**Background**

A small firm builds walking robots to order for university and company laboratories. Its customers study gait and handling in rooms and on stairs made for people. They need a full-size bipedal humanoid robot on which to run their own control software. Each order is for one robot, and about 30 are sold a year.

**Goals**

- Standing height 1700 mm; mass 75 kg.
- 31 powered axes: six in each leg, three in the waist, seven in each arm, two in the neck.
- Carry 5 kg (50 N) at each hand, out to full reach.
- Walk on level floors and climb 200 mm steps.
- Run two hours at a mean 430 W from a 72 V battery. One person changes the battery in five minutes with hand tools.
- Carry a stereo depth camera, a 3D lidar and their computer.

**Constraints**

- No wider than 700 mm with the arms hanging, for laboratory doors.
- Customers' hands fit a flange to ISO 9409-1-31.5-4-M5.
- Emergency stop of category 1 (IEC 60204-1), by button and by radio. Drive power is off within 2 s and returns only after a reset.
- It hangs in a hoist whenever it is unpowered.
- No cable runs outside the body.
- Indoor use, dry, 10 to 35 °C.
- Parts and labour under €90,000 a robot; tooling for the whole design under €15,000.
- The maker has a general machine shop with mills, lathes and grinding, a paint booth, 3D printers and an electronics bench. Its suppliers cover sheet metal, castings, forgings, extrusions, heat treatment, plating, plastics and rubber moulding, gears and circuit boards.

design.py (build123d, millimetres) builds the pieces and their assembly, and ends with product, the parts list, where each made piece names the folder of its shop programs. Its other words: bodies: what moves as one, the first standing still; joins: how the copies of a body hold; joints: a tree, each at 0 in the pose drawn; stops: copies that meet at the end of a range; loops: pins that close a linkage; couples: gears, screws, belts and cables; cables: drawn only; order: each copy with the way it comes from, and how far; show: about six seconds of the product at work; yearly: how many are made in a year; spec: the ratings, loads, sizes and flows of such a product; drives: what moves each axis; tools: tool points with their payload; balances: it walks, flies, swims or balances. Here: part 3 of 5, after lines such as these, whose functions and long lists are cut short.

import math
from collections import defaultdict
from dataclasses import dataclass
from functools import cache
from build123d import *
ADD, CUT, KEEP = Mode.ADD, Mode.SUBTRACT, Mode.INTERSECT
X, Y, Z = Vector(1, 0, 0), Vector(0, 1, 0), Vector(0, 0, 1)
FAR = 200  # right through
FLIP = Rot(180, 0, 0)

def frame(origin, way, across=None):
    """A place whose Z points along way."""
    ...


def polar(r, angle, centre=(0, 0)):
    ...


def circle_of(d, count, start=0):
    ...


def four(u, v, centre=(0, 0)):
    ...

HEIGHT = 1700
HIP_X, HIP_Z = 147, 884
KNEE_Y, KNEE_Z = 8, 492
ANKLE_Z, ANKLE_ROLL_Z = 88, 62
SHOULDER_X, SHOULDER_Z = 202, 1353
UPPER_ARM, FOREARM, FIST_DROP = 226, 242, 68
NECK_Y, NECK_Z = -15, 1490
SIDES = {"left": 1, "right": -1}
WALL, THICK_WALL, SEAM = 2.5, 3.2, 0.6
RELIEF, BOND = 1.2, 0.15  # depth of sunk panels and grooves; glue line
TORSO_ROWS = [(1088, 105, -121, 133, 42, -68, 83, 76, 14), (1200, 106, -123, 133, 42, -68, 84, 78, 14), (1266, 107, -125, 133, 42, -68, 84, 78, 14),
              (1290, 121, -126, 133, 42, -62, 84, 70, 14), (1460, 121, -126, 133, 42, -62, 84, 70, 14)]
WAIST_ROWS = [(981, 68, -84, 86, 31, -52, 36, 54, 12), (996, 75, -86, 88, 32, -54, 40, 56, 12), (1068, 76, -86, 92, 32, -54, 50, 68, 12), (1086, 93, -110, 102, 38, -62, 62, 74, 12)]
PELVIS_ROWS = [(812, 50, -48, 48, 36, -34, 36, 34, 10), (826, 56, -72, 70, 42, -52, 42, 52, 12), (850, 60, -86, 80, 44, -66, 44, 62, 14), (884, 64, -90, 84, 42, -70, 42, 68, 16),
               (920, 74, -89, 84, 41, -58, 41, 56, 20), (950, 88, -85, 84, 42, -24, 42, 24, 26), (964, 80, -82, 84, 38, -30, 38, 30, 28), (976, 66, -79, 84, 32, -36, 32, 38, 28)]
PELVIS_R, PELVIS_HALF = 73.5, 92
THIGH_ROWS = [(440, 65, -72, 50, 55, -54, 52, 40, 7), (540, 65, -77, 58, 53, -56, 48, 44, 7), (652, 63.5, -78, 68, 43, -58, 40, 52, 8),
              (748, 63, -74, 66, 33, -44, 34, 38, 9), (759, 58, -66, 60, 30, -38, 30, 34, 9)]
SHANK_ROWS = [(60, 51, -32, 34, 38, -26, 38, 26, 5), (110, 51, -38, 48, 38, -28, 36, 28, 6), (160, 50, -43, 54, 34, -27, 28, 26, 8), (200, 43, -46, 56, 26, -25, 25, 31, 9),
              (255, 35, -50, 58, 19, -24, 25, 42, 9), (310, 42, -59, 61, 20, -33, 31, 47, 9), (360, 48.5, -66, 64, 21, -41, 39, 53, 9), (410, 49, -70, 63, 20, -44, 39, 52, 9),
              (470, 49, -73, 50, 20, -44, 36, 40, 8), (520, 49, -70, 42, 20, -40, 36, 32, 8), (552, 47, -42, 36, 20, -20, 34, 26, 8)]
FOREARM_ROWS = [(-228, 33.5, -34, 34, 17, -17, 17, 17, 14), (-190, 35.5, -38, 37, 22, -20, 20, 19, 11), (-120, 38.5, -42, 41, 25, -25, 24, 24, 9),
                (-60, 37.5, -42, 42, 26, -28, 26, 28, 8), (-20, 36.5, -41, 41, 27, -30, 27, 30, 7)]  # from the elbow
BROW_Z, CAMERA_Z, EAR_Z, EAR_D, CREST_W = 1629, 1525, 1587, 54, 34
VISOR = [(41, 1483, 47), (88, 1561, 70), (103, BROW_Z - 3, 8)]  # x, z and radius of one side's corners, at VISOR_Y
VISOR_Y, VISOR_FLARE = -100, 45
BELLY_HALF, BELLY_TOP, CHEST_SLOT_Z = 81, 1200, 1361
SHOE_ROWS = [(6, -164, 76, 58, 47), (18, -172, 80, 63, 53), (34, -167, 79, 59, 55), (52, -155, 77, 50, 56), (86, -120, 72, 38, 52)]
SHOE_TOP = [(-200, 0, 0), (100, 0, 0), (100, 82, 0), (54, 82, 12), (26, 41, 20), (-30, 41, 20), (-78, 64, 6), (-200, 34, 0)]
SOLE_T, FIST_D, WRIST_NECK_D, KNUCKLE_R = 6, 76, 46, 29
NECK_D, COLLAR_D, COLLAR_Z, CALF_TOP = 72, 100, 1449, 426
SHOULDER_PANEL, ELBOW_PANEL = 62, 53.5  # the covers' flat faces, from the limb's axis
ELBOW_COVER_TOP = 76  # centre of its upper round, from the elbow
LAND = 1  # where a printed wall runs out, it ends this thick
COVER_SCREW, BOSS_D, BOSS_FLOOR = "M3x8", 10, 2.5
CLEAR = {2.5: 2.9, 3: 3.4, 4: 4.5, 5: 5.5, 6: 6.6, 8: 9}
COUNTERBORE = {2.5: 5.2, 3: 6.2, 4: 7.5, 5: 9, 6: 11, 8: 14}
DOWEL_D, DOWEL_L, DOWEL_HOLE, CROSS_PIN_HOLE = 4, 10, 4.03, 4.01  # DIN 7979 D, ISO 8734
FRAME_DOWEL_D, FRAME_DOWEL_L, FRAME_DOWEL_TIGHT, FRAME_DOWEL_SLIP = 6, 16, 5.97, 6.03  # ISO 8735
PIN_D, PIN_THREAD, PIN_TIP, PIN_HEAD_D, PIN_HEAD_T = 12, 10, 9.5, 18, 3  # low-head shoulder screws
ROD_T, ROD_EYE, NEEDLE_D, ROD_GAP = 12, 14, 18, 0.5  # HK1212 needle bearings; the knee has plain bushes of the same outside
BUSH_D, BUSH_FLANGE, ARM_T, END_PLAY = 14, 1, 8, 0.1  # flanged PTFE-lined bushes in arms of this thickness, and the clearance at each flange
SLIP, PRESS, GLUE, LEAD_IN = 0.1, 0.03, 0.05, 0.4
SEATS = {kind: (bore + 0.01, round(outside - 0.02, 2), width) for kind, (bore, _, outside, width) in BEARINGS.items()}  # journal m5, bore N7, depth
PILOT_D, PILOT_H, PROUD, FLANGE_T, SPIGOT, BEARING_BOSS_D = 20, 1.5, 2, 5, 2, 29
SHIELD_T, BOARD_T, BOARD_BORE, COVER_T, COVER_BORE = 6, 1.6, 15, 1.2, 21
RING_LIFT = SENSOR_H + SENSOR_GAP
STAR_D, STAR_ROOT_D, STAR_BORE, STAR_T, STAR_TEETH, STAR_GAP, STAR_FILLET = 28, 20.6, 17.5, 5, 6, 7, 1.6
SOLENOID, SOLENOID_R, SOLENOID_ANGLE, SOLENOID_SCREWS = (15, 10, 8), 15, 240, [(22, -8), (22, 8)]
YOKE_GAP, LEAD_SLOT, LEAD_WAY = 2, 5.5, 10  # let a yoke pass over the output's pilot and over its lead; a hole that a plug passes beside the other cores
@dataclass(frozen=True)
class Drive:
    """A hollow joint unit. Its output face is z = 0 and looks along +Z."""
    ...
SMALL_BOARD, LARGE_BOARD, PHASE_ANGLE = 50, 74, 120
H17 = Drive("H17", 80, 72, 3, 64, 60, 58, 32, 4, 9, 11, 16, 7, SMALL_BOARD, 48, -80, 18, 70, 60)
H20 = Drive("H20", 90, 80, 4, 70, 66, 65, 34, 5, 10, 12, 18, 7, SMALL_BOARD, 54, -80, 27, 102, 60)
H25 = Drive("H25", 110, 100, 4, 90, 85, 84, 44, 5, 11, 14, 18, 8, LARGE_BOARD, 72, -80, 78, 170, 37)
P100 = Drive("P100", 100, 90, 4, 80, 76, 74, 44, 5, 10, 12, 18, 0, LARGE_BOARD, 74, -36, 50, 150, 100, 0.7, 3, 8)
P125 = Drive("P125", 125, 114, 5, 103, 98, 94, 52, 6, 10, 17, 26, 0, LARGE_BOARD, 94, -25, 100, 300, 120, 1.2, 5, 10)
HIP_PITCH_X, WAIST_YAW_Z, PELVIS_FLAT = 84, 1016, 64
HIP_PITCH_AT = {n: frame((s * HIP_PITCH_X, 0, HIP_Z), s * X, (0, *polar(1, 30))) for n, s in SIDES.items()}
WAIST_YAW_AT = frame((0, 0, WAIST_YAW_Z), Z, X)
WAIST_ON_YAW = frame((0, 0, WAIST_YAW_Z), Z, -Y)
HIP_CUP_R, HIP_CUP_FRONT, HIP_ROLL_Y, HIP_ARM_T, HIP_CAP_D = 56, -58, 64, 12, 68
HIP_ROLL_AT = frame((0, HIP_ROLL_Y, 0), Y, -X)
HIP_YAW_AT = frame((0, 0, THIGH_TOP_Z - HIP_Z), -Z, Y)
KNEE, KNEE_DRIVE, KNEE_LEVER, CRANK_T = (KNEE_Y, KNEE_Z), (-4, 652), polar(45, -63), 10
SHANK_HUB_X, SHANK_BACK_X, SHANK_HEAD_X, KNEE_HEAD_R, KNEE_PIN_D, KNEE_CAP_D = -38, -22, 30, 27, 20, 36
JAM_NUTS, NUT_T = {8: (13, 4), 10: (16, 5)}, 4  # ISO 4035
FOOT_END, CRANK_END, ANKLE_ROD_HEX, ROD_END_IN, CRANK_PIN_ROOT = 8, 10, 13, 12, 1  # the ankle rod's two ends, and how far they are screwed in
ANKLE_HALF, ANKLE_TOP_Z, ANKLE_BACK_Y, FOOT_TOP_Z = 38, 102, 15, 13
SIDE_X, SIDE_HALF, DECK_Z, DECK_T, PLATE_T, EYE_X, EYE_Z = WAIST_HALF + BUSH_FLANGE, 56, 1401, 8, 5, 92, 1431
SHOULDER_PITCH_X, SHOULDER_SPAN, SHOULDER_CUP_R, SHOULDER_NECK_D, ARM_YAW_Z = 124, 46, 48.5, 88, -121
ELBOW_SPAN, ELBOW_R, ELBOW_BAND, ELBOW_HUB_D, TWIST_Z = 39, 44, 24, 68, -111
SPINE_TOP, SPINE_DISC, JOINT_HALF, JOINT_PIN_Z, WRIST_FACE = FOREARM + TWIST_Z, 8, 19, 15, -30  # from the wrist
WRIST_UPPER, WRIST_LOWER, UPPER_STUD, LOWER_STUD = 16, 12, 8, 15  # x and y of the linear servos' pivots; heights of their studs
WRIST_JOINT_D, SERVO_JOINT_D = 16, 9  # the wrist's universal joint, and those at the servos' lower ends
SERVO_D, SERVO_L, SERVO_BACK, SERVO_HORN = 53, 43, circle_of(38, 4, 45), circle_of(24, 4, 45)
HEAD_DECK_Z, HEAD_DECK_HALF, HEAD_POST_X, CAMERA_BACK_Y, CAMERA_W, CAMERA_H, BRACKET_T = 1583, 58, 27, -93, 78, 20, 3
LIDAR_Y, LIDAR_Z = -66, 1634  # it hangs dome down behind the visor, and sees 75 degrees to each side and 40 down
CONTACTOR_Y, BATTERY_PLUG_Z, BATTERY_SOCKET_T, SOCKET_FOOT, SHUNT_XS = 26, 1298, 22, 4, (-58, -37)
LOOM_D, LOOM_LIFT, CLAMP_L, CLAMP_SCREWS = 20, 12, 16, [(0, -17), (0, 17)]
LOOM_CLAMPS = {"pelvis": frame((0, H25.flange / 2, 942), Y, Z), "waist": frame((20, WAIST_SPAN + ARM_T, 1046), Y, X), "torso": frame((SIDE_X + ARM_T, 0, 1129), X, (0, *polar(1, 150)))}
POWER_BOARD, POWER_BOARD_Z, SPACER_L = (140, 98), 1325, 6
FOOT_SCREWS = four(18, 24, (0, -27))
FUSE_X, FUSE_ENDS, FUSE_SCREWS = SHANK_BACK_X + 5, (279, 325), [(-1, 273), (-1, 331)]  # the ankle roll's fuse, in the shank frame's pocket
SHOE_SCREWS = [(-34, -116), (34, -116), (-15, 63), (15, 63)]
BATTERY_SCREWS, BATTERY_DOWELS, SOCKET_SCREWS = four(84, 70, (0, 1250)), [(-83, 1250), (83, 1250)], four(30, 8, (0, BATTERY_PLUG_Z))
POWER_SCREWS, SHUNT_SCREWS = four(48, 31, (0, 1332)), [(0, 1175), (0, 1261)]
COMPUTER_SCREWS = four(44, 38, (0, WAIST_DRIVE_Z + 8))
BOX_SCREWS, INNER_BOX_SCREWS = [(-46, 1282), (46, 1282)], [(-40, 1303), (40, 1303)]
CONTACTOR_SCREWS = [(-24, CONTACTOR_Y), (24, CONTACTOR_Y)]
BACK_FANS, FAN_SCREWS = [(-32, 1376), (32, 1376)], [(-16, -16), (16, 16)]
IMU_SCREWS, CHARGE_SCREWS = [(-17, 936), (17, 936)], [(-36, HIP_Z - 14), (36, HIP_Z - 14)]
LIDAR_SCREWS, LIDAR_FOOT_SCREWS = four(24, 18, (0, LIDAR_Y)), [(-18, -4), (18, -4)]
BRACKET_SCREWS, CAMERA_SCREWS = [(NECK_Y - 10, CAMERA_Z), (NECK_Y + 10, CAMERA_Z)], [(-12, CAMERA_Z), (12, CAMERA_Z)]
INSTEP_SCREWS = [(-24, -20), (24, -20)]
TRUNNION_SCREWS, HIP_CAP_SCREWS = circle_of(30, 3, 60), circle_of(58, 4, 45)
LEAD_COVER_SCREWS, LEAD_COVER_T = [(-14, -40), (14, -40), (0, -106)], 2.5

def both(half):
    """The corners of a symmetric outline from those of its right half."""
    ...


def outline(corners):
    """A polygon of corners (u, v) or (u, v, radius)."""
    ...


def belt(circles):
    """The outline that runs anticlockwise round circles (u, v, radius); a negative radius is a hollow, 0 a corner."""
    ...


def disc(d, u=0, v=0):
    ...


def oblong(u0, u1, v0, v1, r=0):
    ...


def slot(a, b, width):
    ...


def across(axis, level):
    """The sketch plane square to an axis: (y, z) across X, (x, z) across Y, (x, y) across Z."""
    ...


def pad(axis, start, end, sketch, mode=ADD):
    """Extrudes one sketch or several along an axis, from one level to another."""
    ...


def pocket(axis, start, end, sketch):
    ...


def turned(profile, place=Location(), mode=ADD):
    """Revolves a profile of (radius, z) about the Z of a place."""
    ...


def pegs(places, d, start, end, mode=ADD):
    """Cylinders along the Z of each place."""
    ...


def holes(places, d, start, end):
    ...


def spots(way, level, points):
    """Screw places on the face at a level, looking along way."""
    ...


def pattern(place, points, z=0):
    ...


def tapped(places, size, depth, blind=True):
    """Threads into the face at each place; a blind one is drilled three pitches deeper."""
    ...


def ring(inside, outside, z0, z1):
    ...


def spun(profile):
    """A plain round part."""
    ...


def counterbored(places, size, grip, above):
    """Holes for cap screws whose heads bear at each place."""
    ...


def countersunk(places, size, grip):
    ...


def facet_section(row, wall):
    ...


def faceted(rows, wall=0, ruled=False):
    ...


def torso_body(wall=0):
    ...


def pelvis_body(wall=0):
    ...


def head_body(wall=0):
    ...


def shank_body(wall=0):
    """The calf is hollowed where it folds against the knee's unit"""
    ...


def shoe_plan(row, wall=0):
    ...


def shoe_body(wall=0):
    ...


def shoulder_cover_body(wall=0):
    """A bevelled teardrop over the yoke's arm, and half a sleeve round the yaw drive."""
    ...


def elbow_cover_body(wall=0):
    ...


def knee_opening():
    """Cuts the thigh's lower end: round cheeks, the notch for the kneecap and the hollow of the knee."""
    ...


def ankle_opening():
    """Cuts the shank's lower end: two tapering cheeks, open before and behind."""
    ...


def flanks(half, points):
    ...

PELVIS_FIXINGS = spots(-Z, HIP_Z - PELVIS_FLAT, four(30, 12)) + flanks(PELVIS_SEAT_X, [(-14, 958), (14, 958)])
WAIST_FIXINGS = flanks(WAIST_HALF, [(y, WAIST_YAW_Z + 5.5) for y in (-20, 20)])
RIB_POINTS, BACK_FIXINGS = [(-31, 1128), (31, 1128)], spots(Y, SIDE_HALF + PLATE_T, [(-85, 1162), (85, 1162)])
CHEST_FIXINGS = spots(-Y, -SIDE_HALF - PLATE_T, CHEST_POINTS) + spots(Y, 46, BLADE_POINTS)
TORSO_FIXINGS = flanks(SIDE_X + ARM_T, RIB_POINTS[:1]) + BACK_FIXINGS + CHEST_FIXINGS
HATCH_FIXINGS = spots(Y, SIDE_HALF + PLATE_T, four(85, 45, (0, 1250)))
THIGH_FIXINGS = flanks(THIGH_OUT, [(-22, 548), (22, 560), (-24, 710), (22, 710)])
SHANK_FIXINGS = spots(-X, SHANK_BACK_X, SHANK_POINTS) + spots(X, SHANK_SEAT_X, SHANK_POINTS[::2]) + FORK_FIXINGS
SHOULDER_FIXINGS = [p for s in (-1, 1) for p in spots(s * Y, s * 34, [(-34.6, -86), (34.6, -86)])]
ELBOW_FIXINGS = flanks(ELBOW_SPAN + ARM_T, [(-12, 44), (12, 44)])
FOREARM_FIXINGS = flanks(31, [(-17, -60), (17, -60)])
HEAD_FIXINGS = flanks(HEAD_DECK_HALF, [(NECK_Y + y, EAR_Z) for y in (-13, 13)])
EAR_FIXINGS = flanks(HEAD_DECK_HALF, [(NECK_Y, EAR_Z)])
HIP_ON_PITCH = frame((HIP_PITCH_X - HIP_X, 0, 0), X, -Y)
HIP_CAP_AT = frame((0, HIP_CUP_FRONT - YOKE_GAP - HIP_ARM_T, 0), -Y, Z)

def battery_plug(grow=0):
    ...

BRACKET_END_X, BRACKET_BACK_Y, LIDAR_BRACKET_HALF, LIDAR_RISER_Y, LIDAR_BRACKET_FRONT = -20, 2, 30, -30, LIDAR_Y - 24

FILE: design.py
def make_lidar_bracket():
    deck, y, t = HEAD_DECK_Z + DECK_T, LIDAR_RISER_Y, BRACKET_T
    with BuildPart() as bracket:
        pad(X, -LIDAR_BRACKET_HALF, LIDAR_BRACKET_HALF, outline([(BRACKET_BACK_Y, deck), (BRACKET_BACK_Y, deck + t), (y + t, deck + t, t), (y + t, LIDAR_Z + t, 2 * t),
                                                                 (LIDAR_BRACKET_FRONT, LIDAR_Z + t), (LIDAR_BRACKET_FRONT, LIDAR_Z), (y, LIDAR_Z, t), (y, deck, 2 * t)]))
        holes(spots(Z, deck + t, LIDAR_FOOT_SCREWS) + spots(Z, LIDAR_Z + t, LIDAR_SCREWS), CLEAR[3], 0, -t)
    return bracket.part


# ================================================================ bought units
def make_servo_case():
    with BuildPart() as case:
        turned([(0, -SERVO_L), (SERVO_D / 2, -SERVO_L), (SERVO_D / 2, -2), (17.05, -2), (17.05, -8), (0, -8)])
        holes(pattern(Pos(), SERVO_BACK), 3, -SERVO_L, 6 - SERVO_L)
    return case.part


def make_servo_horn():
    with BuildPart() as horn:
        turned(ring(0, 34, -8, 0))
        holes(pattern(Pos(), SERVO_HORN), 3, 0, -6)
    return horn.part


def cardan_fork(d, length):
    """Half of a universal joint; its ears lie along X."""
    ear, throat = d / 4, 0.6 * d
    pad(Z, -ear, length, disc(d))
    pad(X, -d, d, outline(both([(ear, -ear, ear - 0.1), (ear, throat), (d, throat), (d, length)])), KEEP)
    pocket(Y, -d, d, oblong(-0.28 * d - 0.05, 0.28 * d + 0.05, -d, throat))
    pocket(X, -d, d, disc(0.3 * d + 0.05))


def wrist_fork(bore):
    cardan_fork(WRIST_JOINT_D, JOINT_HALF)
    holes([Pos()], bore, JOINT_HALF, JOINT_HALF - 9)


def make_upper_wrist_fork():
    with BuildPart() as fork:
        wrist_fork(10)
        pocket(X, -9, 9, disc(DOWEL_D - 0.02, 0, JOINT_PIN_Z))
    return fork.part


def make_lower_wrist_fork():
    with BuildPart() as fork:
        wrist_fork(8)
        pocket(Z, JOINT_HALF, JOINT_HALF - 5, [oblong(-9, 9, s * 7, s * 9) for s in (-1, 1)])
    return fork.part


def make_cardan_cross(d):
    with BuildPart() as cross:
        Box(0.56 * d, 0.56 * d, d / 2)
        for axis in (X, Y):
            pad(axis, -0.47 * d, 0.47 * d, disc(0.3 * d))
    return cross.part

LINEAR_SPAN = Vector(WRIST_UPPER - WRIST_LOWER, WRIST_UPPER - WRIST_LOWER, SPINE_TOP - SPINE_DISC - UPPER_STUD).length
STUD_BALL = 3  # radius


def make_linear_case():
    """Hangs from its ball at the origin, along -Z. The ball tilts 5 degrees at most, and its socket is swaged 0.9 a side over it."""
    with BuildPart() as case:
        turned([(0, 2.2), (3.4, 2.2), (4.5, 1), (4.5, -5), (9, -7), (9, -78), (2.55, -78), (2.55, -40), (0, -40)])
        Sphere(STUD_BALL + 0.04, mode=CUT)
    return case.part


def make_linear_rod():
    """Ends in a fork at the origin, and points along +Z."""
    with BuildPart() as rod:
        cardan_fork(SERVO_JOINT_D, SERVO_JOINT_D)
        pegs([Pos()], 5, SERVO_JOINT_D, LINEAR_SPAN - 58)
    return rod.part


def make_upper_stud():
    with BuildPart() as stud:
        Sphere(STUD_BALL)
        turned([(0, 0), (1.4, 0), (1.4, 5), (3, 6), (3, UPPER_STUD), (2, UPPER_STUD), (2, UPPER_STUD + 7), (0, UPPER_STUD + 7)])
    return stud.part


def make_servo_fork():
    """A stalled servo shears the cross's pins with 37 MPa."""
    with BuildPart() as fork:
        cardan_fork(SERVO_JOINT_D, LOWER_STUD)
        holes([Pos()], 3, LOWER_STUD, LOWER_STUD - 6)
    return fork.part


def make_cross_pin():
    return spun(ring(0, DOWEL_D, 0, 16))


def make_panel_nut():
    return spun(ring(16, 21, -NUT_T, 0))


def make_lifting_eye():
    with BuildPart() as eye:
        turned([(0, -13), (4, -13), (4, 0), (10, 0), (10, 3), (6, 6), (0, 6)])
        with Locations(frame((0, 0, 18.5), X, -Z)):
            Torus(14, 4)
    return eye.part


def lugged_box(way, level, body, depth, lugs, screws, size, foot=3):
    """A boxed unit that stands on a face, on a foot with screw holes."""
    axis, s = Vector(*map(abs, way)), sum(way)
    with BuildPart() as box:
        pad(axis, level, level + s * depth, body)
        pad(axis, level, level + s * foot, lugs)
        holes(spots(way, level, screws), CLEAR[size], 0, foot)
    return box.part


def make_battery():
    """Hangs on two dowels, which lead its plug into the socket; a hand takes it by the two recesses."""
    face = SIDE_HALF + PLATE_T
    ears = [oblong(-90, 90, z - 8, z + 8, 4) for x, z in BATTERY_SCREWS + BATTERY_DOWELS if x > 0]
    with BuildPart() as pack:
        add(lugged_box(Y, face, oblong(-78, 78, 1120, 1352, 6), 68, ears, BATTERY_SCREWS, 5))
        pad(Y, face, SIDE_HALF - 8, battery_plug())
        holes(spots(Y, face, BATTERY_DOWELS), FRAME_DOWEL_D + 2 * SLIP, 0, 3)
        pocket(Y, face + 68, face + 50, [oblong(-42, 42, z, z + 20, 8) for z in (1222, 1258)])
    return pack.part


def make_battery_socket():
    with BuildPart() as socket:
        add(lugged_box(-Y, SIDE_HALF, battery_plug(4), BATTERY_SOCKET_T, oblong(-35, 35, BATTERY_PLUG_Z - 13, BATTERY_PLUG_Z + 13, 3), SOCKET_SCREWS, 3, SOCKET_FOOT))  # the screws end short of the pack
        pocket(Y, SIDE_HALF, SIDE_HALF - 8, battery_plug(0.4))
    return socket.part


def inner_box(s):
    """A module on the inside of the torso's left (1) or right (-1) side."""
    return lugged_box(-s * X, s * SIDE_X, oblong(-34, 34, 1277, 1315, 2), 22, slot(*INNER_BOX_SCREWS, 11), INNER_BOX_SCREWS, 4)


def make_safety_relay():
    return inner_box(1)


def make_logic_converter():
    return inner_box(-1)


def make_shunt_regulator():
    return lugged_box(-Y, -SIDE_HALF - PLATE_T, oblong(-10, 10, 1180, 1256, 2), 28, slot(*SHUNT_SCREWS, 9), SHUNT_SCREWS, 3)


def make_loom_clamp():
    with BuildPart() as clamp:
        pad(X, -CLAMP_L / 2, CLAMP_L / 2, belt([(-LOOM_LIFT, 0, 0), (LOOM_LIFT, 0, 0), (0, LOOM_LIFT, LOOM_LIFT)]))
        pad(Z, 0, 3, slot(*CLAMP_SCREWS, 7))
        pocket(X, -CLAMP_L, CLAMP_L, disc(LOOM_D, 0, LOOM_LIFT))
        holes(pattern(Pos(), CLAMP_SCREWS), CLEAR[3], 0, 3)
    return clamp.part


def make_fuse_block():
    return lugged_box(X, FUSE_X, oblong(-9, 7, *FUSE_ENDS, 2), 19, slot(*FUSE_SCREWS, 8), FUSE_SCREWS, 3)


def make_motion_computer():
    return lugged_box(X, SIDE_X + ARM_T, oblong(-38, 38, 1180, 1300, 4), 28, oblong(-52, 52, 1274, 1290, 4), BOX_SCREWS, 4)


def make_converter():
    with BuildPart() as box:
        pad(X, -SIDE_X - ARM_T, -SIDE_X - ARM_T - 38, oblong(-54, 54, 1262, 1305, 3))
        counterbored(spots(-X, -SIDE_X - ARM_T - 3, BOX_SCREWS), 4, 3, 38)
    return box.part


def make_contactor():
    return lugged_box(-Z, DECK_Z, disc(38, 0, CONTACTOR_Y), 50, slot(*CONTACTOR_SCREWS, 11), CONTACTOR_SCREWS, 4)


def make_inertial_unit():
    return lugged_box(-Y, -H25.flange / 2, oblong(-12, 12, 926, 948, 2), 12, slot(*IMU_SCREWS, 9), IMU_SCREWS, 3)


def make_charging_contacts():
    with BuildPart() as block:
        add(lugged_box(Y, PELVIS_FLAT, oblong(-30, 30, HIP_Z - 24, HIP_Z - 4, 4), 18, slot(*CHARGE_SCREWS, 10), CHARGE_SCREWS, 3))
        pad(Y, PELVIS_FLAT + 18, PELVIS_FLAT + 20, [oblong(x - half, x + half, HIP_Z - 20, HIP_Z - 8, 2) for x, half in ((-18, 9), (0, 3), (18, 9))])  # the pilot lies between the poles
    return block.part


def make_perception_computer():
    with BuildPart() as box:
        pad(X, SIDE_X, SIDE_X - 40, oblong(-53, 53, 1166, 1272, 5))
        pocket(X, SIDE_X - 40, SIDE_X - 32, [oblong(y - 3, y + 3, 1160, 1280) for y in range(-40, 41, 10)])
        tapped(spots(X, SIDE_X, COMPUTER_SCREWS), 4, 9, blind=False)
    return box.part


def make_fan():
    with BuildPart() as fan:
        pad(Y, 0, 10, oblong(-20, 20, -20, 20, 3))
        pocket(Y, 0, 10, disc(37) - disc(18))
        pad(Y, 8, 10, [oblong(-19, 19, -1.5, 1.5), oblong(-1.5, 1.5, -19, 19)])
        holes(spots(Y, 10, four(16, 16)), CLEAR[3], 0, -10)
    return fan.part


def make_stop_button():
    """For a 16 mm panel hole; the panel's face is z = 0."""
    return spun([(0, -30), (8, -30), (8, 0), (11, 0), (11, 3), (6, 3), (6, 9), (15, 9), (15, 17, 5), (0, 18)])


def make_push_button():
    return spun([(0, -30), (8, -30), (8, 0), (9.5, 0), (9, 2), (6, 2), (6, 1.5), (0, 1.5)])


def make_spacer():
    return spun(ring(3.2, 6, 0, SPACER_L))


def make_lidar():
    with BuildPart() as lidar:
        pad(Z, LIDAR_Z, LIDAR_Z - 39, oblong(-32.5, 32.5, LIDAR_Y - 32.5, LIDAR_Y + 32.5, 8))
        turned([(0, -39), (24, -39), (24, -62, 21), (0, -62)], Pos(0, LIDAR_Y, LIDAR_Z))
        tapped(spots(Z, LIDAR_Z, LIDAR_SCREWS), 3, 7, blind=False)
    return lidar.part


def camera_outline(grow=0):
    return slot(((CAMERA_H - CAMERA_W) / 2, CAMERA_Z), ((CAMERA_W - CAMERA_H) / 2, CAMERA_Z), CAMERA_H + 2 * grow)


def make_depth_camera():
    with BuildPart() as camera:
        pad(Y, CAMERA_BACK_Y, CAMERA_BACK_Y - 22, camera_outline())
        pocket(Y, CAMERA_BACK_Y - 22, CAMERA_BACK_Y - 19, camera_outline(-2))
        tapped(spots(Y, CAMERA_BACK_Y, CAMERA_SCREWS), 3, 7, blind=False)
    return camera.part


def make_camera_glass():
    with BuildPart() as glass:
        pad(Y, CAMERA_BACK_Y - 19, CAMERA_BACK_Y - 21.5, camera_outline(-2))
        pocket(Y, CAMERA_BACK_Y - 22, CAMERA_BACK_Y - 20.5, [disc(d, x, CAMERA_Z) for x, d in ((-26, 9), (-8, 6), (12, 9), (27, 8))])
    return glass.part


# ================================================================ covers
def seated(fixings):
    """Where the heads of a cover's screws bear."""
    return [p * Pos(0, 0, BOSS_FLOOR) for p in fixings]


def hollow(room, fixings, reach=95):
    """Takes the room out of a body, and leaves a sunk screw boss down to the frame at each fixing."""
    with BuildPart() as inside:
        add(room)
        holes(fixings, BOSS_D, 0, reach)
    add(inside.part, mode=CUT)
    counterbored(seated(fixings), 3, BOSS_FLOOR, reach)


def open_mouths(body, fixings):
    """Blunts the thin outer lip of each screw well in a slanting back."""
    for x, y, z in (p.position for p in fixings):
        lip = x + math.copysign(COUNTERBORE[3] / 2 + LAND, x)
        skin = max(p.Y for p, _ in body.find_intersection_points(Axis((lip, y, z), Y)))
        pocket(Y, round(skin, 1), FAR, slot((x, z), (2 * lip - x, z), COUNTERBORE[3] - LAND))


def sink(under, axis, start, end, sketch):
    """Sinks the skin within a sketch down to a smaller body."""
    with BuildPart() as layer:
        pad(axis, start, end, sketch)
        add(under, mode=CUT)
    add(layer.part, mode=CUT)


def half_shell(shell, side, seam=0):
    """The front (-1) or back (1) half."""
    with BuildPart() as half:
        add(shell)
        pocket(Y, seam + side * SEAM / 2, -side * 2 * FAR, oblong(-FAR, FAR, -HEIGHT, 2 * HEIGHT))
    return half.part


def inlay(outer, inner, axis, start, end, sketch):
    """A panel between two bodies, within a sketch."""
    with BuildPart() as panel:
        add(outer)
        pad(axis, start, end, sketch, KEEP)
        add(inner, mode=CUT)
    return panel.part


def belly_outline(grow=0):
    return outline(both([(BELLY_HALF + grow, 1070), (BELLY_HALF + grow, BELLY_TOP + grow, 16)]))


STOP_AT, BUTTON_X, COLLAR_BORE = frame((0, TORSO_ROWS[-1][3], 1376), Y), 66, 90
BUTTONS_AT = {name: frame((x, TORSO_ROWS[-1][3], 1372), Y) for name, x in (("Power button", -BUTTON_X), ("Reset button", BUTTON_X))}


@cache
def torso_shell():
    neck = Pos(0, NECK_Y, 0)
    with BuildPart() as shell:
        add(torso_body())
        turned([(0, 1412), (COLLAR_D / 2 + 8, 1412), (COLLAR_D / 2, COLLAR_Z), (0, COLLAR_Z)], neck)
        sink(faceted(TORSO_ROWS, RELIEF, ruled=True), Y, -FAR, 60, outline(both([(130, 1070), (130, 1156), (86, 1192), (62, 1204), (42, 1229)])))  # below the breastplate
        armpit = [(130, 1205), (130, 1322), (110, 1322), (98, 1302), (98, 1283), (102, 1270), (102, 1205)]
        sink(faceted(TORSO_ROWS, RELIEF, ruled=True), Y, -FAR, 60, [outline([(s * x, z) for x, z in armpit]) for s in (-1, 1)])  # the panels under the arms
        sink(faceted(TORSO_ROWS, RELIEF + SEAM, ruled=True), Y, -FAR, 0, [oblong(s * 93, s * 95, 1070, 1183) for s in (-1, 1)])  # the seams beside the belly
        hollow(torso_body(THICK_WALL), TORSO_FIXINGS + HATCH_FIXINGS)
        open_mouths(faceted(TORSO_ROWS, ruled=True), BACK_FIXINGS + CHEST_FIXINGS[2:] + HATCH_FIXINGS)
        turned([(0, 1412), (COLLAR_BORE / 2, 1412), (COLLAR_BORE / 2, COLLAR_Z), (COLLAR_D / 2 + 10, COLLAR_Z), (COLLAR_D / 2 + 10, 1470), (0, 1470)], neck, CUT)
        for s in (-1, 1):
            pocket(X, s * 108, s * FAR, disc(121, 0, SHOULDER_Z))
        pocket(Z, DECK_Z, HEIGHT, [slot((s * EYE_X, -5), (s * EYE_X, 5), 22) for s in (-1, 1)])
        pocket(Y, -100, -FAR, slot((-40, CHEST_SLOT_Z - 2), (40, CHEST_SLOT_Z - 2), 4))
        pocket(Y, 100, FAR, [slot((s * 20, z), (s * 52, z), 3.5) for s in (-1, 1) for z in range(1360, 1389, 7)])  # exhaust
        holes([STOP_AT, *BUTTONS_AT.values()], 16.3, 5, -10)
    return shell.part


def make_torso_front():
    return half_shell(torso_shell(), -1)


def hatch_opening(grow=0):
    """The battery's way out. Round its ears the seam is cut from the side, across the slanting wall"""
    body, ears, low, high = 79 + grow, 91 + grow, 1171 - grow, 1329 + grow
    with BuildPart() as opening:
        pad(Y, SIDE_HALF, FAR, outline(both([(body, 1119 - grow, 5), (body, low), (ears, low), (ears, high), (body, high), (body, 1353 + grow, 5)])))
        pad(X, -FAR, FAR, oblong(100 - grow, FAR, low, high, 3 + grow))
    return opening.part


def make_torso_back():
    with BuildPart() as back:
        add(half_shell(torso_shell(), 1))
        add(hatch_opening(SEAM), mode=CUT)
    return back.part


def make_battery_hatch():
    with BuildPart() as hatch:
        add(torso_shell())
        add(hatch_opening(), mode=KEEP)
    return hatch.part


def make_collar():
    """Half of the neck's sleeve."""
    r, lip = NECK_D / 2, COLLAR_BORE / 2 - BOND
    return half_shell(spun([(lip - 2, -3), (lip, -3), (lip, 0), (COLLAR_D / 2, 0), (COLLAR_D / 2 - 1, 2), (r, 9, 10), (r, 39), (r - 1.2, 39), (r - 1.2, 27), (r - 2, 24), (r - 2, 7, 10), (lip - 2, 2)]), -1)


def make_belly_panel():
    return inlay(faceted(TORSO_ROWS, -0.8, ruled=True), faceted(TORSO_ROWS, RELIEF - BOND, ruled=True), Y, -FAR, 0, belly_outline())


def make_shoulder_ring():
    return spun([(H20.flange / 2 + SLIP, -10), (60, -10), (60, -3), (58, -1), (H20.flange / 2 + SLIP, -1)])


@cache
def waist_shell():
    with BuildPart() as shell:
        add(faceted(WAIST_ROWS, ruled=True))
        hollow(faceted(WAIST_ROWS, THICK_WALL, ruled=True), WAIST_FIXINGS)
    return shell.part


def make_waist_front():
    return half_shell(waist_shell(), -1)


def make_waist_back():
    return half_shell(waist_shell(), 1)


@cache
def pelvis_shell():
    with BuildPart() as shell:
        add(pelvis_body())
        sink(faceted(PELVIS_ROWS, 2), Y, -FAR, -60, oblong(-41, 41, 848, 873, 6) - oblong(-38, 38, 851, 870, 4))  # the plate over the vent
        hollow(pelvis_body(WALL), PELVIS_FIXINGS)
        pocket(Y, -FAR, -50, [slot((x - 3, 828), (x + 3, 844), 4) for x in range(-35, 36, 7)])  # vent
        pocket(Y, 60, FAR, oblong(-31, 31, HIP_Z - 25, HIP_Z - 3, 5))  # charging contacts
        for s in (-1, 1):
            turned(ring(2 * PELVIS_R - 2, 2 * PELVIS_R + 1, PELVIS_HALF - 3.5, PELVIS_HALF - 2.2), frame((0, 0, HIP_Z), s * X, -Z), CUT)  # the seam round each hip
        pocket(Z, HIP_Z - 50, HIP_Z - 80, [slot((s * 104, -8), (s * 104, 8), 63) for s in (-1, 1)])  # room for the yaw units as the legs close
    return shell.part


def make_pelvis_front():
    return half_shell(pelvis_shell(), -1)


def make_pelvis_back():
    return half_shell(pelvis_shell(), 1)


@cache
def thigh_shell():
    with BuildPart() as shell:
        add(faceted(THIGH_ROWS, ruled=True))
        hollow(faceted(THIGH_ROWS, WALL, ruled=True), THIGH_FIXINGS)
        knee_opening()
        pocket(X, -FAR, FAR, [disc(KNEE_CAP_D + 2, *KNEE), *(disc(4, *polar(28, a, KNEE)) for a in range(0, 360, 60))])
    return shell.part


def make_thigh_front():
    return half_shell(thigh_shell(), -1, KNEE_Y)


def make_thigh_back():
    return half_shell(thigh_shell(), 1, KNEE_Y)


@cache
def shank_shell():
    with BuildPart() as apron:  # carries the instep's tongue on, above its swing
        pad(X, -60, 60, outline([(-35, 168), (-32.5, 168), (-30, 185), (-32.5, 185)]))
        add(faceted(SHANK_ROWS, RELIEF), mode=KEEP)
    with BuildPart() as shell:
        add(shank_body())
        hollow(shank_body(WALL), SHANK_FIXINGS)
        ankle_opening()
        pocket(X, -FAR, FAR, [disc(29, *KNEE), disc(PIN_HEAD_D + 2, 0, ANKLE_Z), outline([(-20, 570), (-20, 538, 10), (KNEE_Y, 538), (KNEE_Y, CALF_TOP), (80, CALF_TOP), (80, 570)])])
        pocket(Y, 30, FAR, [oblong(28, 60, 380, 480, 3), oblong(-24, 24, 60, 142, 16)])  # the ways of the knee's rod and the ankle's
        pocket(Y, 35, FAR, oblong(-50, 50, 60, 128))  # blunts the calf's lower edge, and clears the heel of a pointed, rolled foot
        extrude(facet_section(SHANK_ROWS[-1], LAND / 2), amount=2, dir=-Z, mode=CUT)  # and the inside of the kneecap's upper one
        add(apron.part)
        pocket(Y, -FAR, -30, [disc(6, s * 33, 402) for s in (-1, 1)])
        pocket(X, -FAR, FAR, [disc(4, -20, 200), *(disc(3, *polar(17, a, (0, ANKLE_Z))) for a in range(0, 360, 60))])  # small holes over the cheek and round the ankle
    return shell.part


@cache
def shank_half(side):
    """The seam runs through the knee's axis and the ankle's."""
    gap = side * SEAM / 2
    with BuildPart() as half:
        add(shank_shell())
        pocket(X, -FAR, FAR, outline([(gap, 0), (gap, ANKLE_Z + 20), (KNEE_Y + gap, ANKLE_Z + 100), (KNEE_Y + gap, HIP_Z), (-side * FAR, HIP_Z), (-side * FAR, 0)]))
    return half.part


def shin_part(side):
    """What lies above (1) or below (-1) the kneecap's lower edge."""
    edge = [(x, z + side * SEAM / 2) for x, z in ((20, 400), (27, 390), (40, 395), (60, 395))]
    with BuildPart() as shin:
        add(shank_half(-1))
        pocket(Y, -FAR, FAR, outline(both([*edge, (60, 400 - side * 400)])))
    return shin.part


def make_kneecap():
    return shin_part(1)


def make_shank_front():
    return shin_part(-1)


def make_shank_back():
    return shank_half(1)


# Instep rows: y, then x and z of the flank, of the top corner, and the crown's z
INSTEP_ROWS = [(-65, 27, 95.5, 15, 102.5, 105), (-56, 29, 99, 17, 109, 112), (-47, 33, 112, 22, 131, 135), (-40, 34, 128, 25, 160, 165), (-34, 33, 138, 25, 177, 182), (-28, 32, 140, 24, 180, 185)]


def instep_body(wall=0):
    sections = []
    for y, flank_x, flank_z, corner_x, corner_z, crown in INSTEP_ROWS:
        side = [(43 - wall, ANKLE_ROLL_Z - wall), (41 - wall, 75), (35.5 - wall, 87 - wall / 2), (flank_x - wall, flank_z - wall / 2), (corner_x - wall / 2, corner_z - wall)]
        level = y + (-wall if y == INSTEP_ROWS[0][0] else wall / 2 if y == INSTEP_ROWS[1][0] else wall)
        arch = [Vector(x, level, z) for x, z in (*side, (0, crown - wall), *((-x, z) for x, z in reversed(side)))]
        sections.append(Face(Wire([Edge.make_spline(arch, parameters=[0, 1, 2.1, 4.3, 6.5, 8, 9.5, 11.7, 13.9, 15, 16]), Edge.make_line(arch[-1], arch[0])])))
    with BuildPart() as body:
        loft(sections)
    return body.part


def make_instep_cover():
    """The tongue that closes the shank's front opening and arches over the roll unit."""
    with BuildPart() as room:
        add(instep_body(2))
        pocket(Z, ANKLE_TOP_Z + 0.5, ANKLE_TOP_Z + BOSS_FLOOR, oblong(-50, 50, -38, 0))
    with BuildPart() as cover:
        add(instep_body())
        add(room.part, mode=CUT)
        pocket(X, -FAR, FAR, outline([(-50, 168), (-20, 138), (-20, 200), (-50, 200)]))  # clears the rod as the foot lifts
        pad(X, -29, 29, outline([(-30, ANKLE_TOP_Z + 0.5), (-25, ANKLE_TOP_Z + 0.5), (-25, ANKLE_TOP_Z), (-14, ANKLE_TOP_Z), (-14, ANKLE_TOP_Z + BOSS_FLOOR), (-30, ANKLE_TOP_Z + BOSS_FLOOR)]))
        holes(spots(Z, ANKLE_TOP_Z, INSTEP_SCREWS), CLEAR[3], 0, BOSS_FLOOR)
    return cover.part


TOE_SLOPE = Vector(0, *SHOE_TOP[-2][:2]) - Vector(0, *SHOE_TOP[-1][:2])
TRIM_AT, TRIM_T = frame((0, *SHOE_TOP[-2][:2]), X.cross(TOE_SLOPE), X), 2


def trim_outline(grow=0):
    return outline(both([(24 + grow, -72 - grow, 20 + grow), (37 + grow, -3, 3)]))


def make_shoe():
    posts = spots(Z, FOOT_TOP_Z, SHOE_SCREWS)
    with BuildPart() as room:
        add(shoe_body(WALL))
        holes(posts[:2], 9, 0, 60)
        pocket(Z, FOOT_TOP_Z, FOOT_TOP_Z + 14, [slot(p, (p[0], 100), 9) for p in SHOE_SCREWS[2:]])
    with BuildPart() as shoe:
        add(shoe_body())
        add(room.part, mode=CUT)
        pocket(Z, 32, FAR, outline(both([(45.5, -76, 8), (48, 20, 60), (34, 66, 26)])))
        extrude(TRIM_AT * Pos(0, 0, -1) * (trim_outline(3.5) - trim_outline(0.5) - oblong(-50, 50, -8, 0)), amount=2, dir=Plane(TRIM_AT).z_dir, mode=CUT)  # the groove round the trim
        holes(posts, 2.3, 0, 12)
    return shoe.part


def make_instep_trim():
    with BuildPart() as trim:
        pad(Z, 0, TRIM_T, trim_outline())
    return trim.part


def make_sole():
    with BuildPart() as sole:
        pad(Z, 0, SOLE_T, shoe_plan(SHOE_ROWS[0]))
        pocket(Z, 0, SOLE_T, [*(disc(15, *p) for p in FOOT_SCREWS), *(disc(7, *p) for p in SHOE_SCREWS)])  # the screws stay in reach
    return sole.part


def side_plug(d, cup_r, sketch, thick, key_holes):
    """A curved lid over the key holes in a cup's far wall, located by two pegs."""
    with BuildPart() as cup:
        pad(Y, -FAR, FAR, disc(2 * cup_r + SLIP))
        pocket(X, math.sqrt(cup_r ** 2 - (d.out_circle / 2) ** 2) - 6, FAR, [disc(COUNTERBORE[d.out_bolt] - 0.5, *p) for p in key_holes])
        pad(Y, -FAR, FAR, disc(d.body + 1))
    with BuildPart() as plug:
        pad(Y, -FAR, FAR, disc(2 * (cup_r + thick)))
        pad(X, 0, FAR, sketch, KEEP)
        add(cup.part, mode=CUT)
        countersunk([frame((cup_r + thick, 0, 0), X)], 3, thick + 1)
    return plug.part


HIP_PLUG_T, SHOULDER_PLUG_T = 3, 2.6


def make_hip_plug():
    return side_plug(P125, HIP_CUP_R, oblong(-36, 14, -36, 36, 12), HIP_PLUG_T, P125.outputs[2:4])


def make_hip_lead_cover():
    """Closes the cable way in the back of a hip yoke"""
    back = HIP_ROLL_Y + HIP_ARM_T
    with BuildPart() as cover:
        pad(Y, back, back + LEAD_COVER_T, slot((0, 0), (0, -93), 40))
        chamfer(cover.faces().sort_by(Axis.Y)[-1].edges(), 1)
        countersunk(spots(Y, back + LEAD_COVER_T, LEAD_COVER_SCREWS), 3, LEAD_COVER_T)
    return cover.part


def make_shoulder_plug():
    return side_plug(H20, SHOULDER_CUP_R, disc(54), SHOULDER_PLUG_T, H20.outputs[::5])


def make_shoulder_cover():
    eyes = circle_of(36, 6)
    with BuildPart() as cover:
        add(shoulder_cover_body())
        hollow(shoulder_cover_body(WALL), SHOULDER_FIXINGS[:2])
        pocket(Z, -62, 60, oblong(-41, 41, -44.5, 60))
        pocket(Y, -44.5, 0, oblong(-60, 60, -56, 60))
        pocket(Y, -FAR, RELIEF - SHOULDER_PANEL, [disc(58) - disc(55), disc(20) - disc(15), *(disc(7, *p) for p in eyes)])  # the round cap, its centre ring and six sunk holes
        pocket(Y, -FAR, 2 * WALL - SHOULDER_PANEL, [disc(4.5, *p) for p in eyes])
        pocket(Z, -100, -120, disc(H17.flange + 2))
        pocket(Y, -SEAM / 2, FAR, oblong(-60, 60, -FAR, FAR))
    return cover.part


def make_elbow_cover():
    with BuildPart() as cover:
        add(elbow_cover_body())
        hollow(elbow_cover_body(2), ELBOW_FIXINGS[:2])
        pocket(X, 48, FAR, [disc(9), *(disc(6, *p) for p in circle_of(H17.out_circle, 6))])
        for s in (-1, 1):
            rim = frame((44, 0, ELBOW_COVER_TOP), (0, *polar(1, 90 + s * 49)), X) * Pos(0, 0, 20)
            extrude(rim * slot((0, -7), (0, 7), 6), amount=10, dir=Plane(rim).z_dir, mode=CUT)  # the oval openings at its top
    return cover.part


CUFF_Z, CUFF_BORE, CUFF_R = FOREARM_ROWS[0][0], 64, 35.5
CUFF_SCREWS = [frame((0, s * CUFF_R, CUFF_Z - 2.8), s * Y) for s in (-1, 1)]  # set screws


@cache
def forearm_shell():
    with BuildPart() as shell:
        add(faceted(FOREARM_ROWS))
        hollow(faceted(FOREARM_ROWS, WALL), FOREARM_FIXINGS)
        pocket(Z, -ELBOW_R - 2 - SEAM, 0, oblong(-60, 60, -60, 60))
        turned([(30, CUFF_Z - 6), (CUFF_BORE / 2 - SLIP, CUFF_Z - 6), (CUFF_BORE / 2 - SLIP, CUFF_Z + 0.5), (33, CUFF_Z + 0.5), (33, CUFF_Z + 4), (30, CUFF_Z + 4)])  # the cuff's spigot
        holes(CUFF_SCREWS, CLEAR[3], 0, -4.5)
        pocket(Y, -FAR, 0, [disc(5, s * 31, -156) for s in (-1, 1)])
        pocket(X, -30, -FAR, disc(10, 0, -ELBOW_R - 2))  # cable way
    return shell.part


def make_forearm_front():
    return half_shell(forearm_shell(), -1)


def make_forearm_back():
    return half_shell(forearm_shell(), 1)


def make_cuff():
    top = FOREARM + CUFF_Z
    with BuildPart() as cuff:
        turned([(KNUCKLE_R + 0.7, 3.5), (32, 3.5), (33, 5), (CUFF_R, 7), (CUFF_R, top), (CUFF_BORE / 2, top), (CUFF_BORE / 2, top - 6.5), (KNUCKLE_R + 0.7, top - 6.5)])
        tapped([Pos(0, 0, FOREARM) * p for p in CUFF_SCREWS], 3, 4, blind=False)
    return cuff.part


EAR_SEAT_X = 75


def visor_wedge(grow=0):
    """The visor's sides are cut aslant, so that it meets the cheeks with blunt edges."""
    side = [(x + grow / math.cos(math.radians(VISOR_FLARE)), z + (grow if z > EAR_Z else -grow), r) for x, z, r in VISOR]
    with BuildPart() as wedge:
        extrude(across(Y, VISOR_Y) * outline([(-FAR, side[0][1]), *side, (-FAR, side[-1][1])]), amount=FAR / 2, dir=polar(1, VISOR_FLARE - 90), both=True)
        mirror(about=Plane.YZ, mode=KEEP)
    return wedge.part


def crown_outline(s, grow=0):
    return outline([(s * (CREST_W / 2 - grow), BROW_Z + 4 - grow, 3), (s * 100, BROW_Z + 4 - grow), (s * 100, HEIGHT + 10), (s * (CREST_W / 2 - grow), HEIGHT + 10)])


@cache
def helmet():
    with BuildPart() as room:
        add(head_body(THICK_WALL))
        holes(flanks(EAR_SEAT_X - 2.5, [(NECK_Y, EAR_Z)]), EAR_D + 5, 0, 20)
    with BuildPart() as shell:
        add(head_body())
        hollow(room.part, HEAD_FIXINGS)
        holes(flanks(EAR_SEAT_X, [(NECK_Y, EAR_Z)]), EAR_D + 0.8, 0, 20)
        holes(EAR_FIXINGS, BOSS_D + 0.8, 0, 30)
        pocket(X, -FAR, FAR, outline([(-120, 1470), (-120, 1482), (NECK_Y, 1479), (90, 1502), (90, 1470)]))  # chin and nape clear the collar
    return shell.part


def make_helmet_front():
    """With sunk ledges at brow and chin for the visor, and round each crown window."""
    with BuildPart() as ledges:
        add(head_body(1.7))
        pocket(Z, VISOR[0][1] + 9, BROW_Z - 10, disc(2 * FAR))
    with BuildPart() as opening:
        add(visor_wedge(0.4))
        add(ledges.part, mode=CUT)
    with BuildPart() as face:
        add(half_shell(helmet(), -1, NECK_Y))
        add(opening.part, mode=CUT)
        sink(head_body(1.7), Y, -FAR, NECK_Y - 6, [crown_outline(s, 0.3) for s in (-1, 1)])
        pocket(Y, -FAR, NECK_Y - 12, [crown_outline(s, -5) for s in (-1, 1)])
    return face.part


def make_helmet_back():
    return half_shell(helmet(), 1, NECK_Y)


def make_visor():
    """The lidar's window: black to the eye and clear to infrared."""
    with BuildPart() as visor:
        add(head_body(-0.6))
        add(visor_wedge(), mode=KEEP)
        add(head_body(1.7 - BOND), mode=CUT)
        pocket(Y, -FAR, 0, [camera_outline(0.4), *(disc(9, s * 51, CAMERA_Z + 14) for s in (-1, 1))])  # for the camera, and for microphones that are not drawn
        pocket(Y, -FAR, 0, slot((-50, BROW_Z - 28), (50, BROW_Z - 28), 2.5))  # the slit of a status light that is not drawn
    return visor.part


def make_crown_window(s):
    return inlay(head_body(-0.4), head_body(1.7 - BOND), Y, -FAR, NECK_Y - 6.3, crown_outline(s))


def make_ear():
    """Hides the helmet's screws."""
    r, foot = EAR_D / 2, HEAD_DECK_HALF - EAR_SEAT_X
    with BuildPart() as ear:
        turned([(r - 5, 0.3), (r, 0.3), (r, 9, 2), (r - 6, 13, 3), (0, 13), (0, foot), (BOSS_D / 2, foot), (BOSS_D / 2, 10.5), (r - 7, 10.5), (r - 5, 8)])
        counterbored([Pos(0, 0, foot + BOSS_FLOOR)], 3, BOSS_FLOOR, 30)
    return ear.part


# ================================================================ assembly: where each copy sits, on which body, and how it goes in
PLACES, BODIES = defaultdict(list), defaultdict(list, pelvis=[])
ORDER, JOINS, JOINTS, STOPS, LOOPS, COUPLES, DRIVEN, TOOLS, CABLES, UNITS = [], [], [], [], [], [], [], [], [], {}


def xyz(v):
    return [round(c, 5) for c in v]


def point(place, *local):
    return xyz((place * Pos(*local)).position)


def heading(place, local=Z):
    return (place * Pos(local)).position - place.position


def copy(piece, body, place):
    PLACES[piece].append(place)
    BODIES[body].append(name := f"{piece}-{len(PLACES[piece])}")
    return name


def put(steps, names, way, travel=120):
    steps.append({"put": names, "from": xyz(way), "travel": travel} if steps else {"put": names})


def fit(steps, piece, body, place, way=Z, travel=120, on=None, by=None):
    """Adds one copy, which comes in along a way of its own coordinates, and may be joined to another."""
    put(steps, [name := copy(piece, body, place)], heading(place, way), travel)
    if on:
        JOINS.append([name, on, by])
    return name


def fit_group(steps, name, inner, way=None, travel=150, path=None):
    steps.append({"group": name, "steps": inner})
    steps.append({"put": [f"@{name}"], "path": [xyz(move) for move in path]} if path else {"put": [f"@{name}"], "from": xyz(way), "travel": travel})


def screw(steps, size, body, places, base=Location(), kind="Cap screw", sunk=8):
    """One step for each direction that these screws go in from."""
    ways = defaultdict(list)
    for place in places:
        ways[tuple(xyz(heading(base * place)))].append(copy(f"{kind} {size}", body, base * place))
    for way, names in ways.items():
        put(steps, names, way, float(size.split("x")[1]) + sunk)

def fit_bearing(steps, kind, place, fixed, turning, housing, way=Z, by="press"):
    """A rolling bearing that stands on a place; gives its inner ring."""
    outer, inner = copy(f"Bearing {kind} outer", fixed, place), copy(f"Bearing {kind} inner", turning, place)
    put(steps, [outer, inner], heading(place, way), 60)
    if housing:
        JOINS.append([outer, housing, by])
    return inner


def hinge(name, on, moves, place, axis, limits=None, **more):
    JOINTS.append({"name": name, "type": "hinge", "on": on, "moves": moves, "at": xyz(place.position), "axis": xyz(heading(place, axis)), **({"range": list(limits)} if limits else {}), **more})


@dataclass
class Unit:
    """A joint unit in the robot: its size, the body and place of its case, those of its output, and the output flange's copy."""
    d: Drive
    case: str
    at: Location
    out: str
    out_at: Location
    flange: str


def fit_dowel(steps, joint):
    """It slides into the output flange and is bonded with retaining compound, so that no press bears on the rollers and gears."""
    u = UNITS[joint]
    fit(steps, "Dowel", u.out, u.out_at * Pos(*u.d.dowel, -6), Z, 24, u.flange, "glue")


def fit_frame_dowels(steps, body, places, tight_in, base=Location(), depth=FRAME_DOWEL_L / 2):
    """Presses dowels into the face at each place."""
    names = [copy("Frame dowel", body, base * place * Pos(0, 0, -depth)) for place in places]
    put(steps, names, heading(base * places[0]), 30)
    JOINS.extend([name, tight_in, "press"] for name in names)


def gear_names(d):
    return ("Circular spline", "Flexspline", "Wave generator") if d.wave else ("Pin ring", "Cycloid disc", "Eccentric")


def fit_drive(steps, joint, d, case, at, out, out_at=None, works=None, in_yoke=False):
    """Builds a joint unit aside and screws it into its link. It turns the hinge named joint; works is the axis that it moves through a rod."""
    out_at, rotor, n, unit, spindle, reducer = out_at or at, f"{joint} rotor", d.name, [], [], []
    fixed_gear, out_gear, in_gear = gear_names(d)
    size = "small" if d.board == SMALL_BOARD else "large"
    housing = fit(unit, f"Drive housing {n}", case, at)
    stator = fit(unit, f"Stator {n}", case, at, -Z, 50, housing, "glue")
    shaft = fit(spindle, f"Rotor shaft {n}", rotor, out_at)
    fit(spindle, "Tube bush", rotor, at * Pos(0, 0, d.tail_z), -Z, 20, shaft, "press")
    magnets = fit(spindle, f"Rotor {n}", rotor, at, -Z, 50, shaft, "glue")
    JOINS.append([fit_bearing(spindle, "6803", at * Pos(0, 0, d.seat_z), case, rotor, housing, by="glue"), shaft, "press"])
    JOINS.append([fit_bearing(spindle, "6803", at * Pos(0, 0, d.rear_z) * FLIP, case, rotor, None), shaft, "press"])
    fit_group(unit, rotor, spindle, heading(at, -Z), 70)
    fit(unit, "Wave washer", case, at * Pos(0, 0, d.shield_z - SEATS["6803"][2]), -Z, 30)
    shield = fit(unit, f"End shield {n}", case, at, -Z, 30, housing, "press")
    screw(unit, "M3x5", case, [d.shield_lock * Pos(0, 0, -0.2)], at, "Set screw")
    if d.brake:
        fit(unit, "Lead sleeve", case, at * Pos(*d.phases, d.back_z), -Z, 20, shield, "press")
        hub = at * Pos(0, 0, d.back_z - (SOLENOID[2] + STAR_T) / 2)
        clutch = fit(unit, f"Tolerance ring {n}", rotor, hub, -Z, 20, shaft, "press")
        fit(unit, "Brake star", rotor, hub, -Z, 20, clutch, "press")
        fit(unit, "Brake solenoid", case, at * d.brake_at, Z, 20)
        screw(unit, "M2.5x8", case, pattern(d.brake_at, SOLENOID_SCREWS, 2.5), at)
    fit(unit, "Rotor encoder ring", rotor, at * Pos(0, 0, d.board_z + RING_LIFT), -Z, 20, shaft, "glue")  # a gauge sets its height while it is bonded
    flange, fast = copy(f"Output flange {n}", out, out_at), copy(f"{in_gear} {n}", rotor, out_at)
    slow = [copy(f"{out_gear} {n}", out, out_at * cam) for cam in ([Pos()] if d.wave else d.cams)]
    put(reducer, [*(copy(f"{part} {n}", case, at) for part in ("Output bearing", "Lip seal", "Gear case", fixed_gear)), flange, *slow, fast, copy(f"Tube seal {n}", rotor, out_at)], heading(at))
    fit(reducer, f"Cable tube {n}", out, out_at, -Z, 40, flange, "glue")  # the bond cures in the unit, with the tube's far end in its bush
    fit_group(unit, f"{joint} reducer", reducer, heading(at), 80)
    JOINS.append([fast, shaft, "press"])  # the shaft's flats carry the torque
    screw(unit, f"M{d.bolt}x{d.tie}", case, pattern(at, d.ties, d.seat_z + d.tie + 0.5))
    UNITS[works or joint] = Unit(d, case, at, out, out_at, flange)
    if not in_yoke:
        fit_dowel(unit, works or joint)
    fit(unit, f"Drive board {size}", case, at * Pos(0, 0, d.board_z) * FLIP, Z, 20)
    fit(unit, "Output encoder ring", out, out_at * Pos(0, 0, d.board_z - BOARD_T), -Z, 20)
    fit(unit, f"Drive cover {n}", case, at, -Z, 30)
    screw(unit, "M2.5x8", case, spots(-Z, d.board_z - BOARD_T - 1.4, d.posts), at)
    fit_group(steps, f"{joint} unit", unit, heading(at), 90)
    head = -PROUD - d.bolt - 0.5
    screw(steps, f"M{d.bolt}x{5 * int((head - d.seat_z + 10) // 5)}", case, pattern(at, d.mounts, head))

    turn = next(j for j in JOINTS if j["name"] == joint)
    sense = round(heading(at).dot(Vector(turn["axis"]))) * (1 if turn["on"] == case else -1)
    hinge(rotor, case, rotor, at, Z)
    COUPLES.append({"follows": rotor, "drive": joint, "ratio": sense * d.ratio, "between": [fast, slow[0]], "unit": True})
    DRIVEN.append({"joint": works or joint, "by": [stator, magnets], "rated": d.rated, "peak": d.peak, "speed": 6 * d.rpm, "brake": bool(d.brake)})


def bolt_on(steps, d, body, place, length):
    """The six screws that hold a link on a unit's output."""
    screw(steps, f"M{d.out_bolt}x{length}", body, pattern(place, d.outputs, length - d.thread))


def over_pilot(output, away, travel=150):
    """The way of a yoke off a unit: clear of the pilot, then away along its slot. Its dowel goes in after it."""
    return [heading(output) * (PILOT_H + 0.3), away * travel]


def fit_trunnion(steps, joint, place, piece="Trunnion", bearing="6803"):
    body = UNITS[joint].out
    fit_dowel(steps, joint)
    steps.append({"put": [name := copy(piece, body, place)], "path": [xyz(heading(place) * (ARM_T + YOKE_GAP + SEATS[bearing][2] + 0.3)), xyz(heading(place, Y) * 60)]})
    screw(steps, "M3x8", body, pattern(place, TRUNNION_SCREWS), kind="Flat screw")


def fit_rod(kind, bearing, socket, name, base, x, low, high, low_body, high_body):
    """A flat rod with a bearing in each eye, from a lever's pin to a crank's."""
    body, rod = f"{name} rod", []
    place = base * frame((x + ROD_GAP, *low), X, Vector(0, *high) - Vector(0, *low))
    eye = fit(rod, f"{kind} rod", body, place)
    for along in (0, math.dist(low, high)):
        fit(rod, bearing, body, place * Pos(along, 0), Z, 20, eye, "press")
    fit_group(ORDER, body, rod, heading(place), 40)
    fit(ORDER, f"{kind} rod pin", low_body, base * frame((x - socket[1], *low), X), Z, 32 + socket[1])
    hinge(body, high_body, body, base * Pos(x + ROD_T / 2, *high), X)
    LOOPS.append({"between": [body, low_body], "at": point(base, x + ROD_T / 2, *low), "axis": xyz(heading(base, X))})


def fit_halves(name, body, base, fixings, travel=200, sunk=60):
    fit(ORDER, f"{name} back", body, base, Y, travel)
    front = fit(ORDER, f"{name} front", body, base, -Y, travel)
    screw(ORDER, COVER_SCREW, body, seated(fixings), base, sunk=sunk)
    return front


def fit_clamp(steps, body):
    fit(steps, "Loom clamp", body, LOOM_CLAMPS[body], Z, 30)
    screw(steps, "M3x8", body, pattern(LOOM_CLAMPS[body], CLAMP_SCREWS, 3))


def build_pelvis():
    fit(ORDER, "Pelvis block", "pelvis", Pos())
    for n, s in SIDES.items():
        hinge(f"{n} hip pitch", "pelvis", f"{n} hip", Pos(s * HIP_X, 0, HIP_Z), X, (-90, 90))
        fit_drive(ORDER, f"{n} hip pitch", P125, "pelvis", HIP_PITCH_AT[n], f"{n} hip", HIPS[n] * HIP_ON_PITCH)
    hinge("waist yaw", "pelvis", "waist", WAIST_YAW_AT, Z, (-60, 60))
    fit_drive(ORDER, "waist yaw", H25, "pelvis", WAIST_YAW_AT, "waist", WAIST_ON_YAW)
    fit(ORDER, "Fan", "pelvis", Pos(0, -PELVIS_FLAT - 10, HIP_Z), -Y)
    screw(ORDER, "M3x16", "pelvis", spots(-Y, -PELVIS_FLAT - 10, FAN_SCREWS), Pos(0, 0, HIP_Z))
    fit(ORDER, "Inertial unit", "pelvis", Pos(), -Y)
    fit(ORDER, "Charging contacts", "pelvis", Pos(), Y)
    screw(ORDER, "M3x8", "pelvis", spots(-Y, -H25.flange / 2 - 3, IMU_SCREWS) + spots(Y, PELVIS_FLAT + 3, CHARGE_SCREWS))
    fit_clamp(ORDER, "pelvis")


def build_hip(n):
    hip, yoke, thigh = f"{n} hip", f"{n} hip yoke", f"{n} thigh"
    at, centre = HIPS[n], LEGS[n] * Pos(0, 0, HIP_Z)
    other = next(side for side in SIDES if side != n)
    hinge(f"{n} hip roll", hip, yoke, centre, -SIDES[n] * Y, (-20, 40), after={f"{n} shoulder roll": 15, f"{other} hip roll": 10})  # the hanging arm and the other leg make way
    hinge(f"{n} hip yaw", yoke, thigh, centre * HIP_YAW_AT, -Z, (-40, 40))
    cup = fit(ORDER, "Hip housing", hip, at, X)
    bolt_on(ORDER, P125, hip, at * HIP_ON_PITCH, 12)
    fit_bearing(ORDER, "6805", centre * frame((0, HIP_CUP_FRONT, 0), Y), hip, yoke, cup, -Z)
    output = centre * frame((0, HIP_ROLL_Y, 0), Y, Z)
    fit_drive(ORDER, f"{n} hip roll", P125, hip, at * HIP_ROLL_AT, yoke, output, in_yoke=True)
    ORDER.append({"put": [copy(f"{n.title()} hip yoke", yoke, centre)], "path": [xyz(m) for m in over_pilot(output, -Z)]})
    fit_dowel(ORDER, f"{n} hip roll")
    bolt_on(ORDER, P125, yoke, output, 14)
    fit(ORDER, "Hip cap", yoke, centre * HIP_CAP_AT, Z, 40)
    screw(ORDER, "M3x10", yoke, pattern(centre * HIP_CAP_AT, HIP_CAP_SCREWS, 4), kind="Flat screw")
    fit_drive(ORDER, f"{n} hip yaw", P100, yoke, centre * HIP_YAW_AT, thigh)


ROD_END_NAMES = {FOOT_END: ("Rod end", "Rod end ball", "Jam nut"), CRANK_END: ("Crank rod end", "Crank rod end ball", "Crank jam nut")}
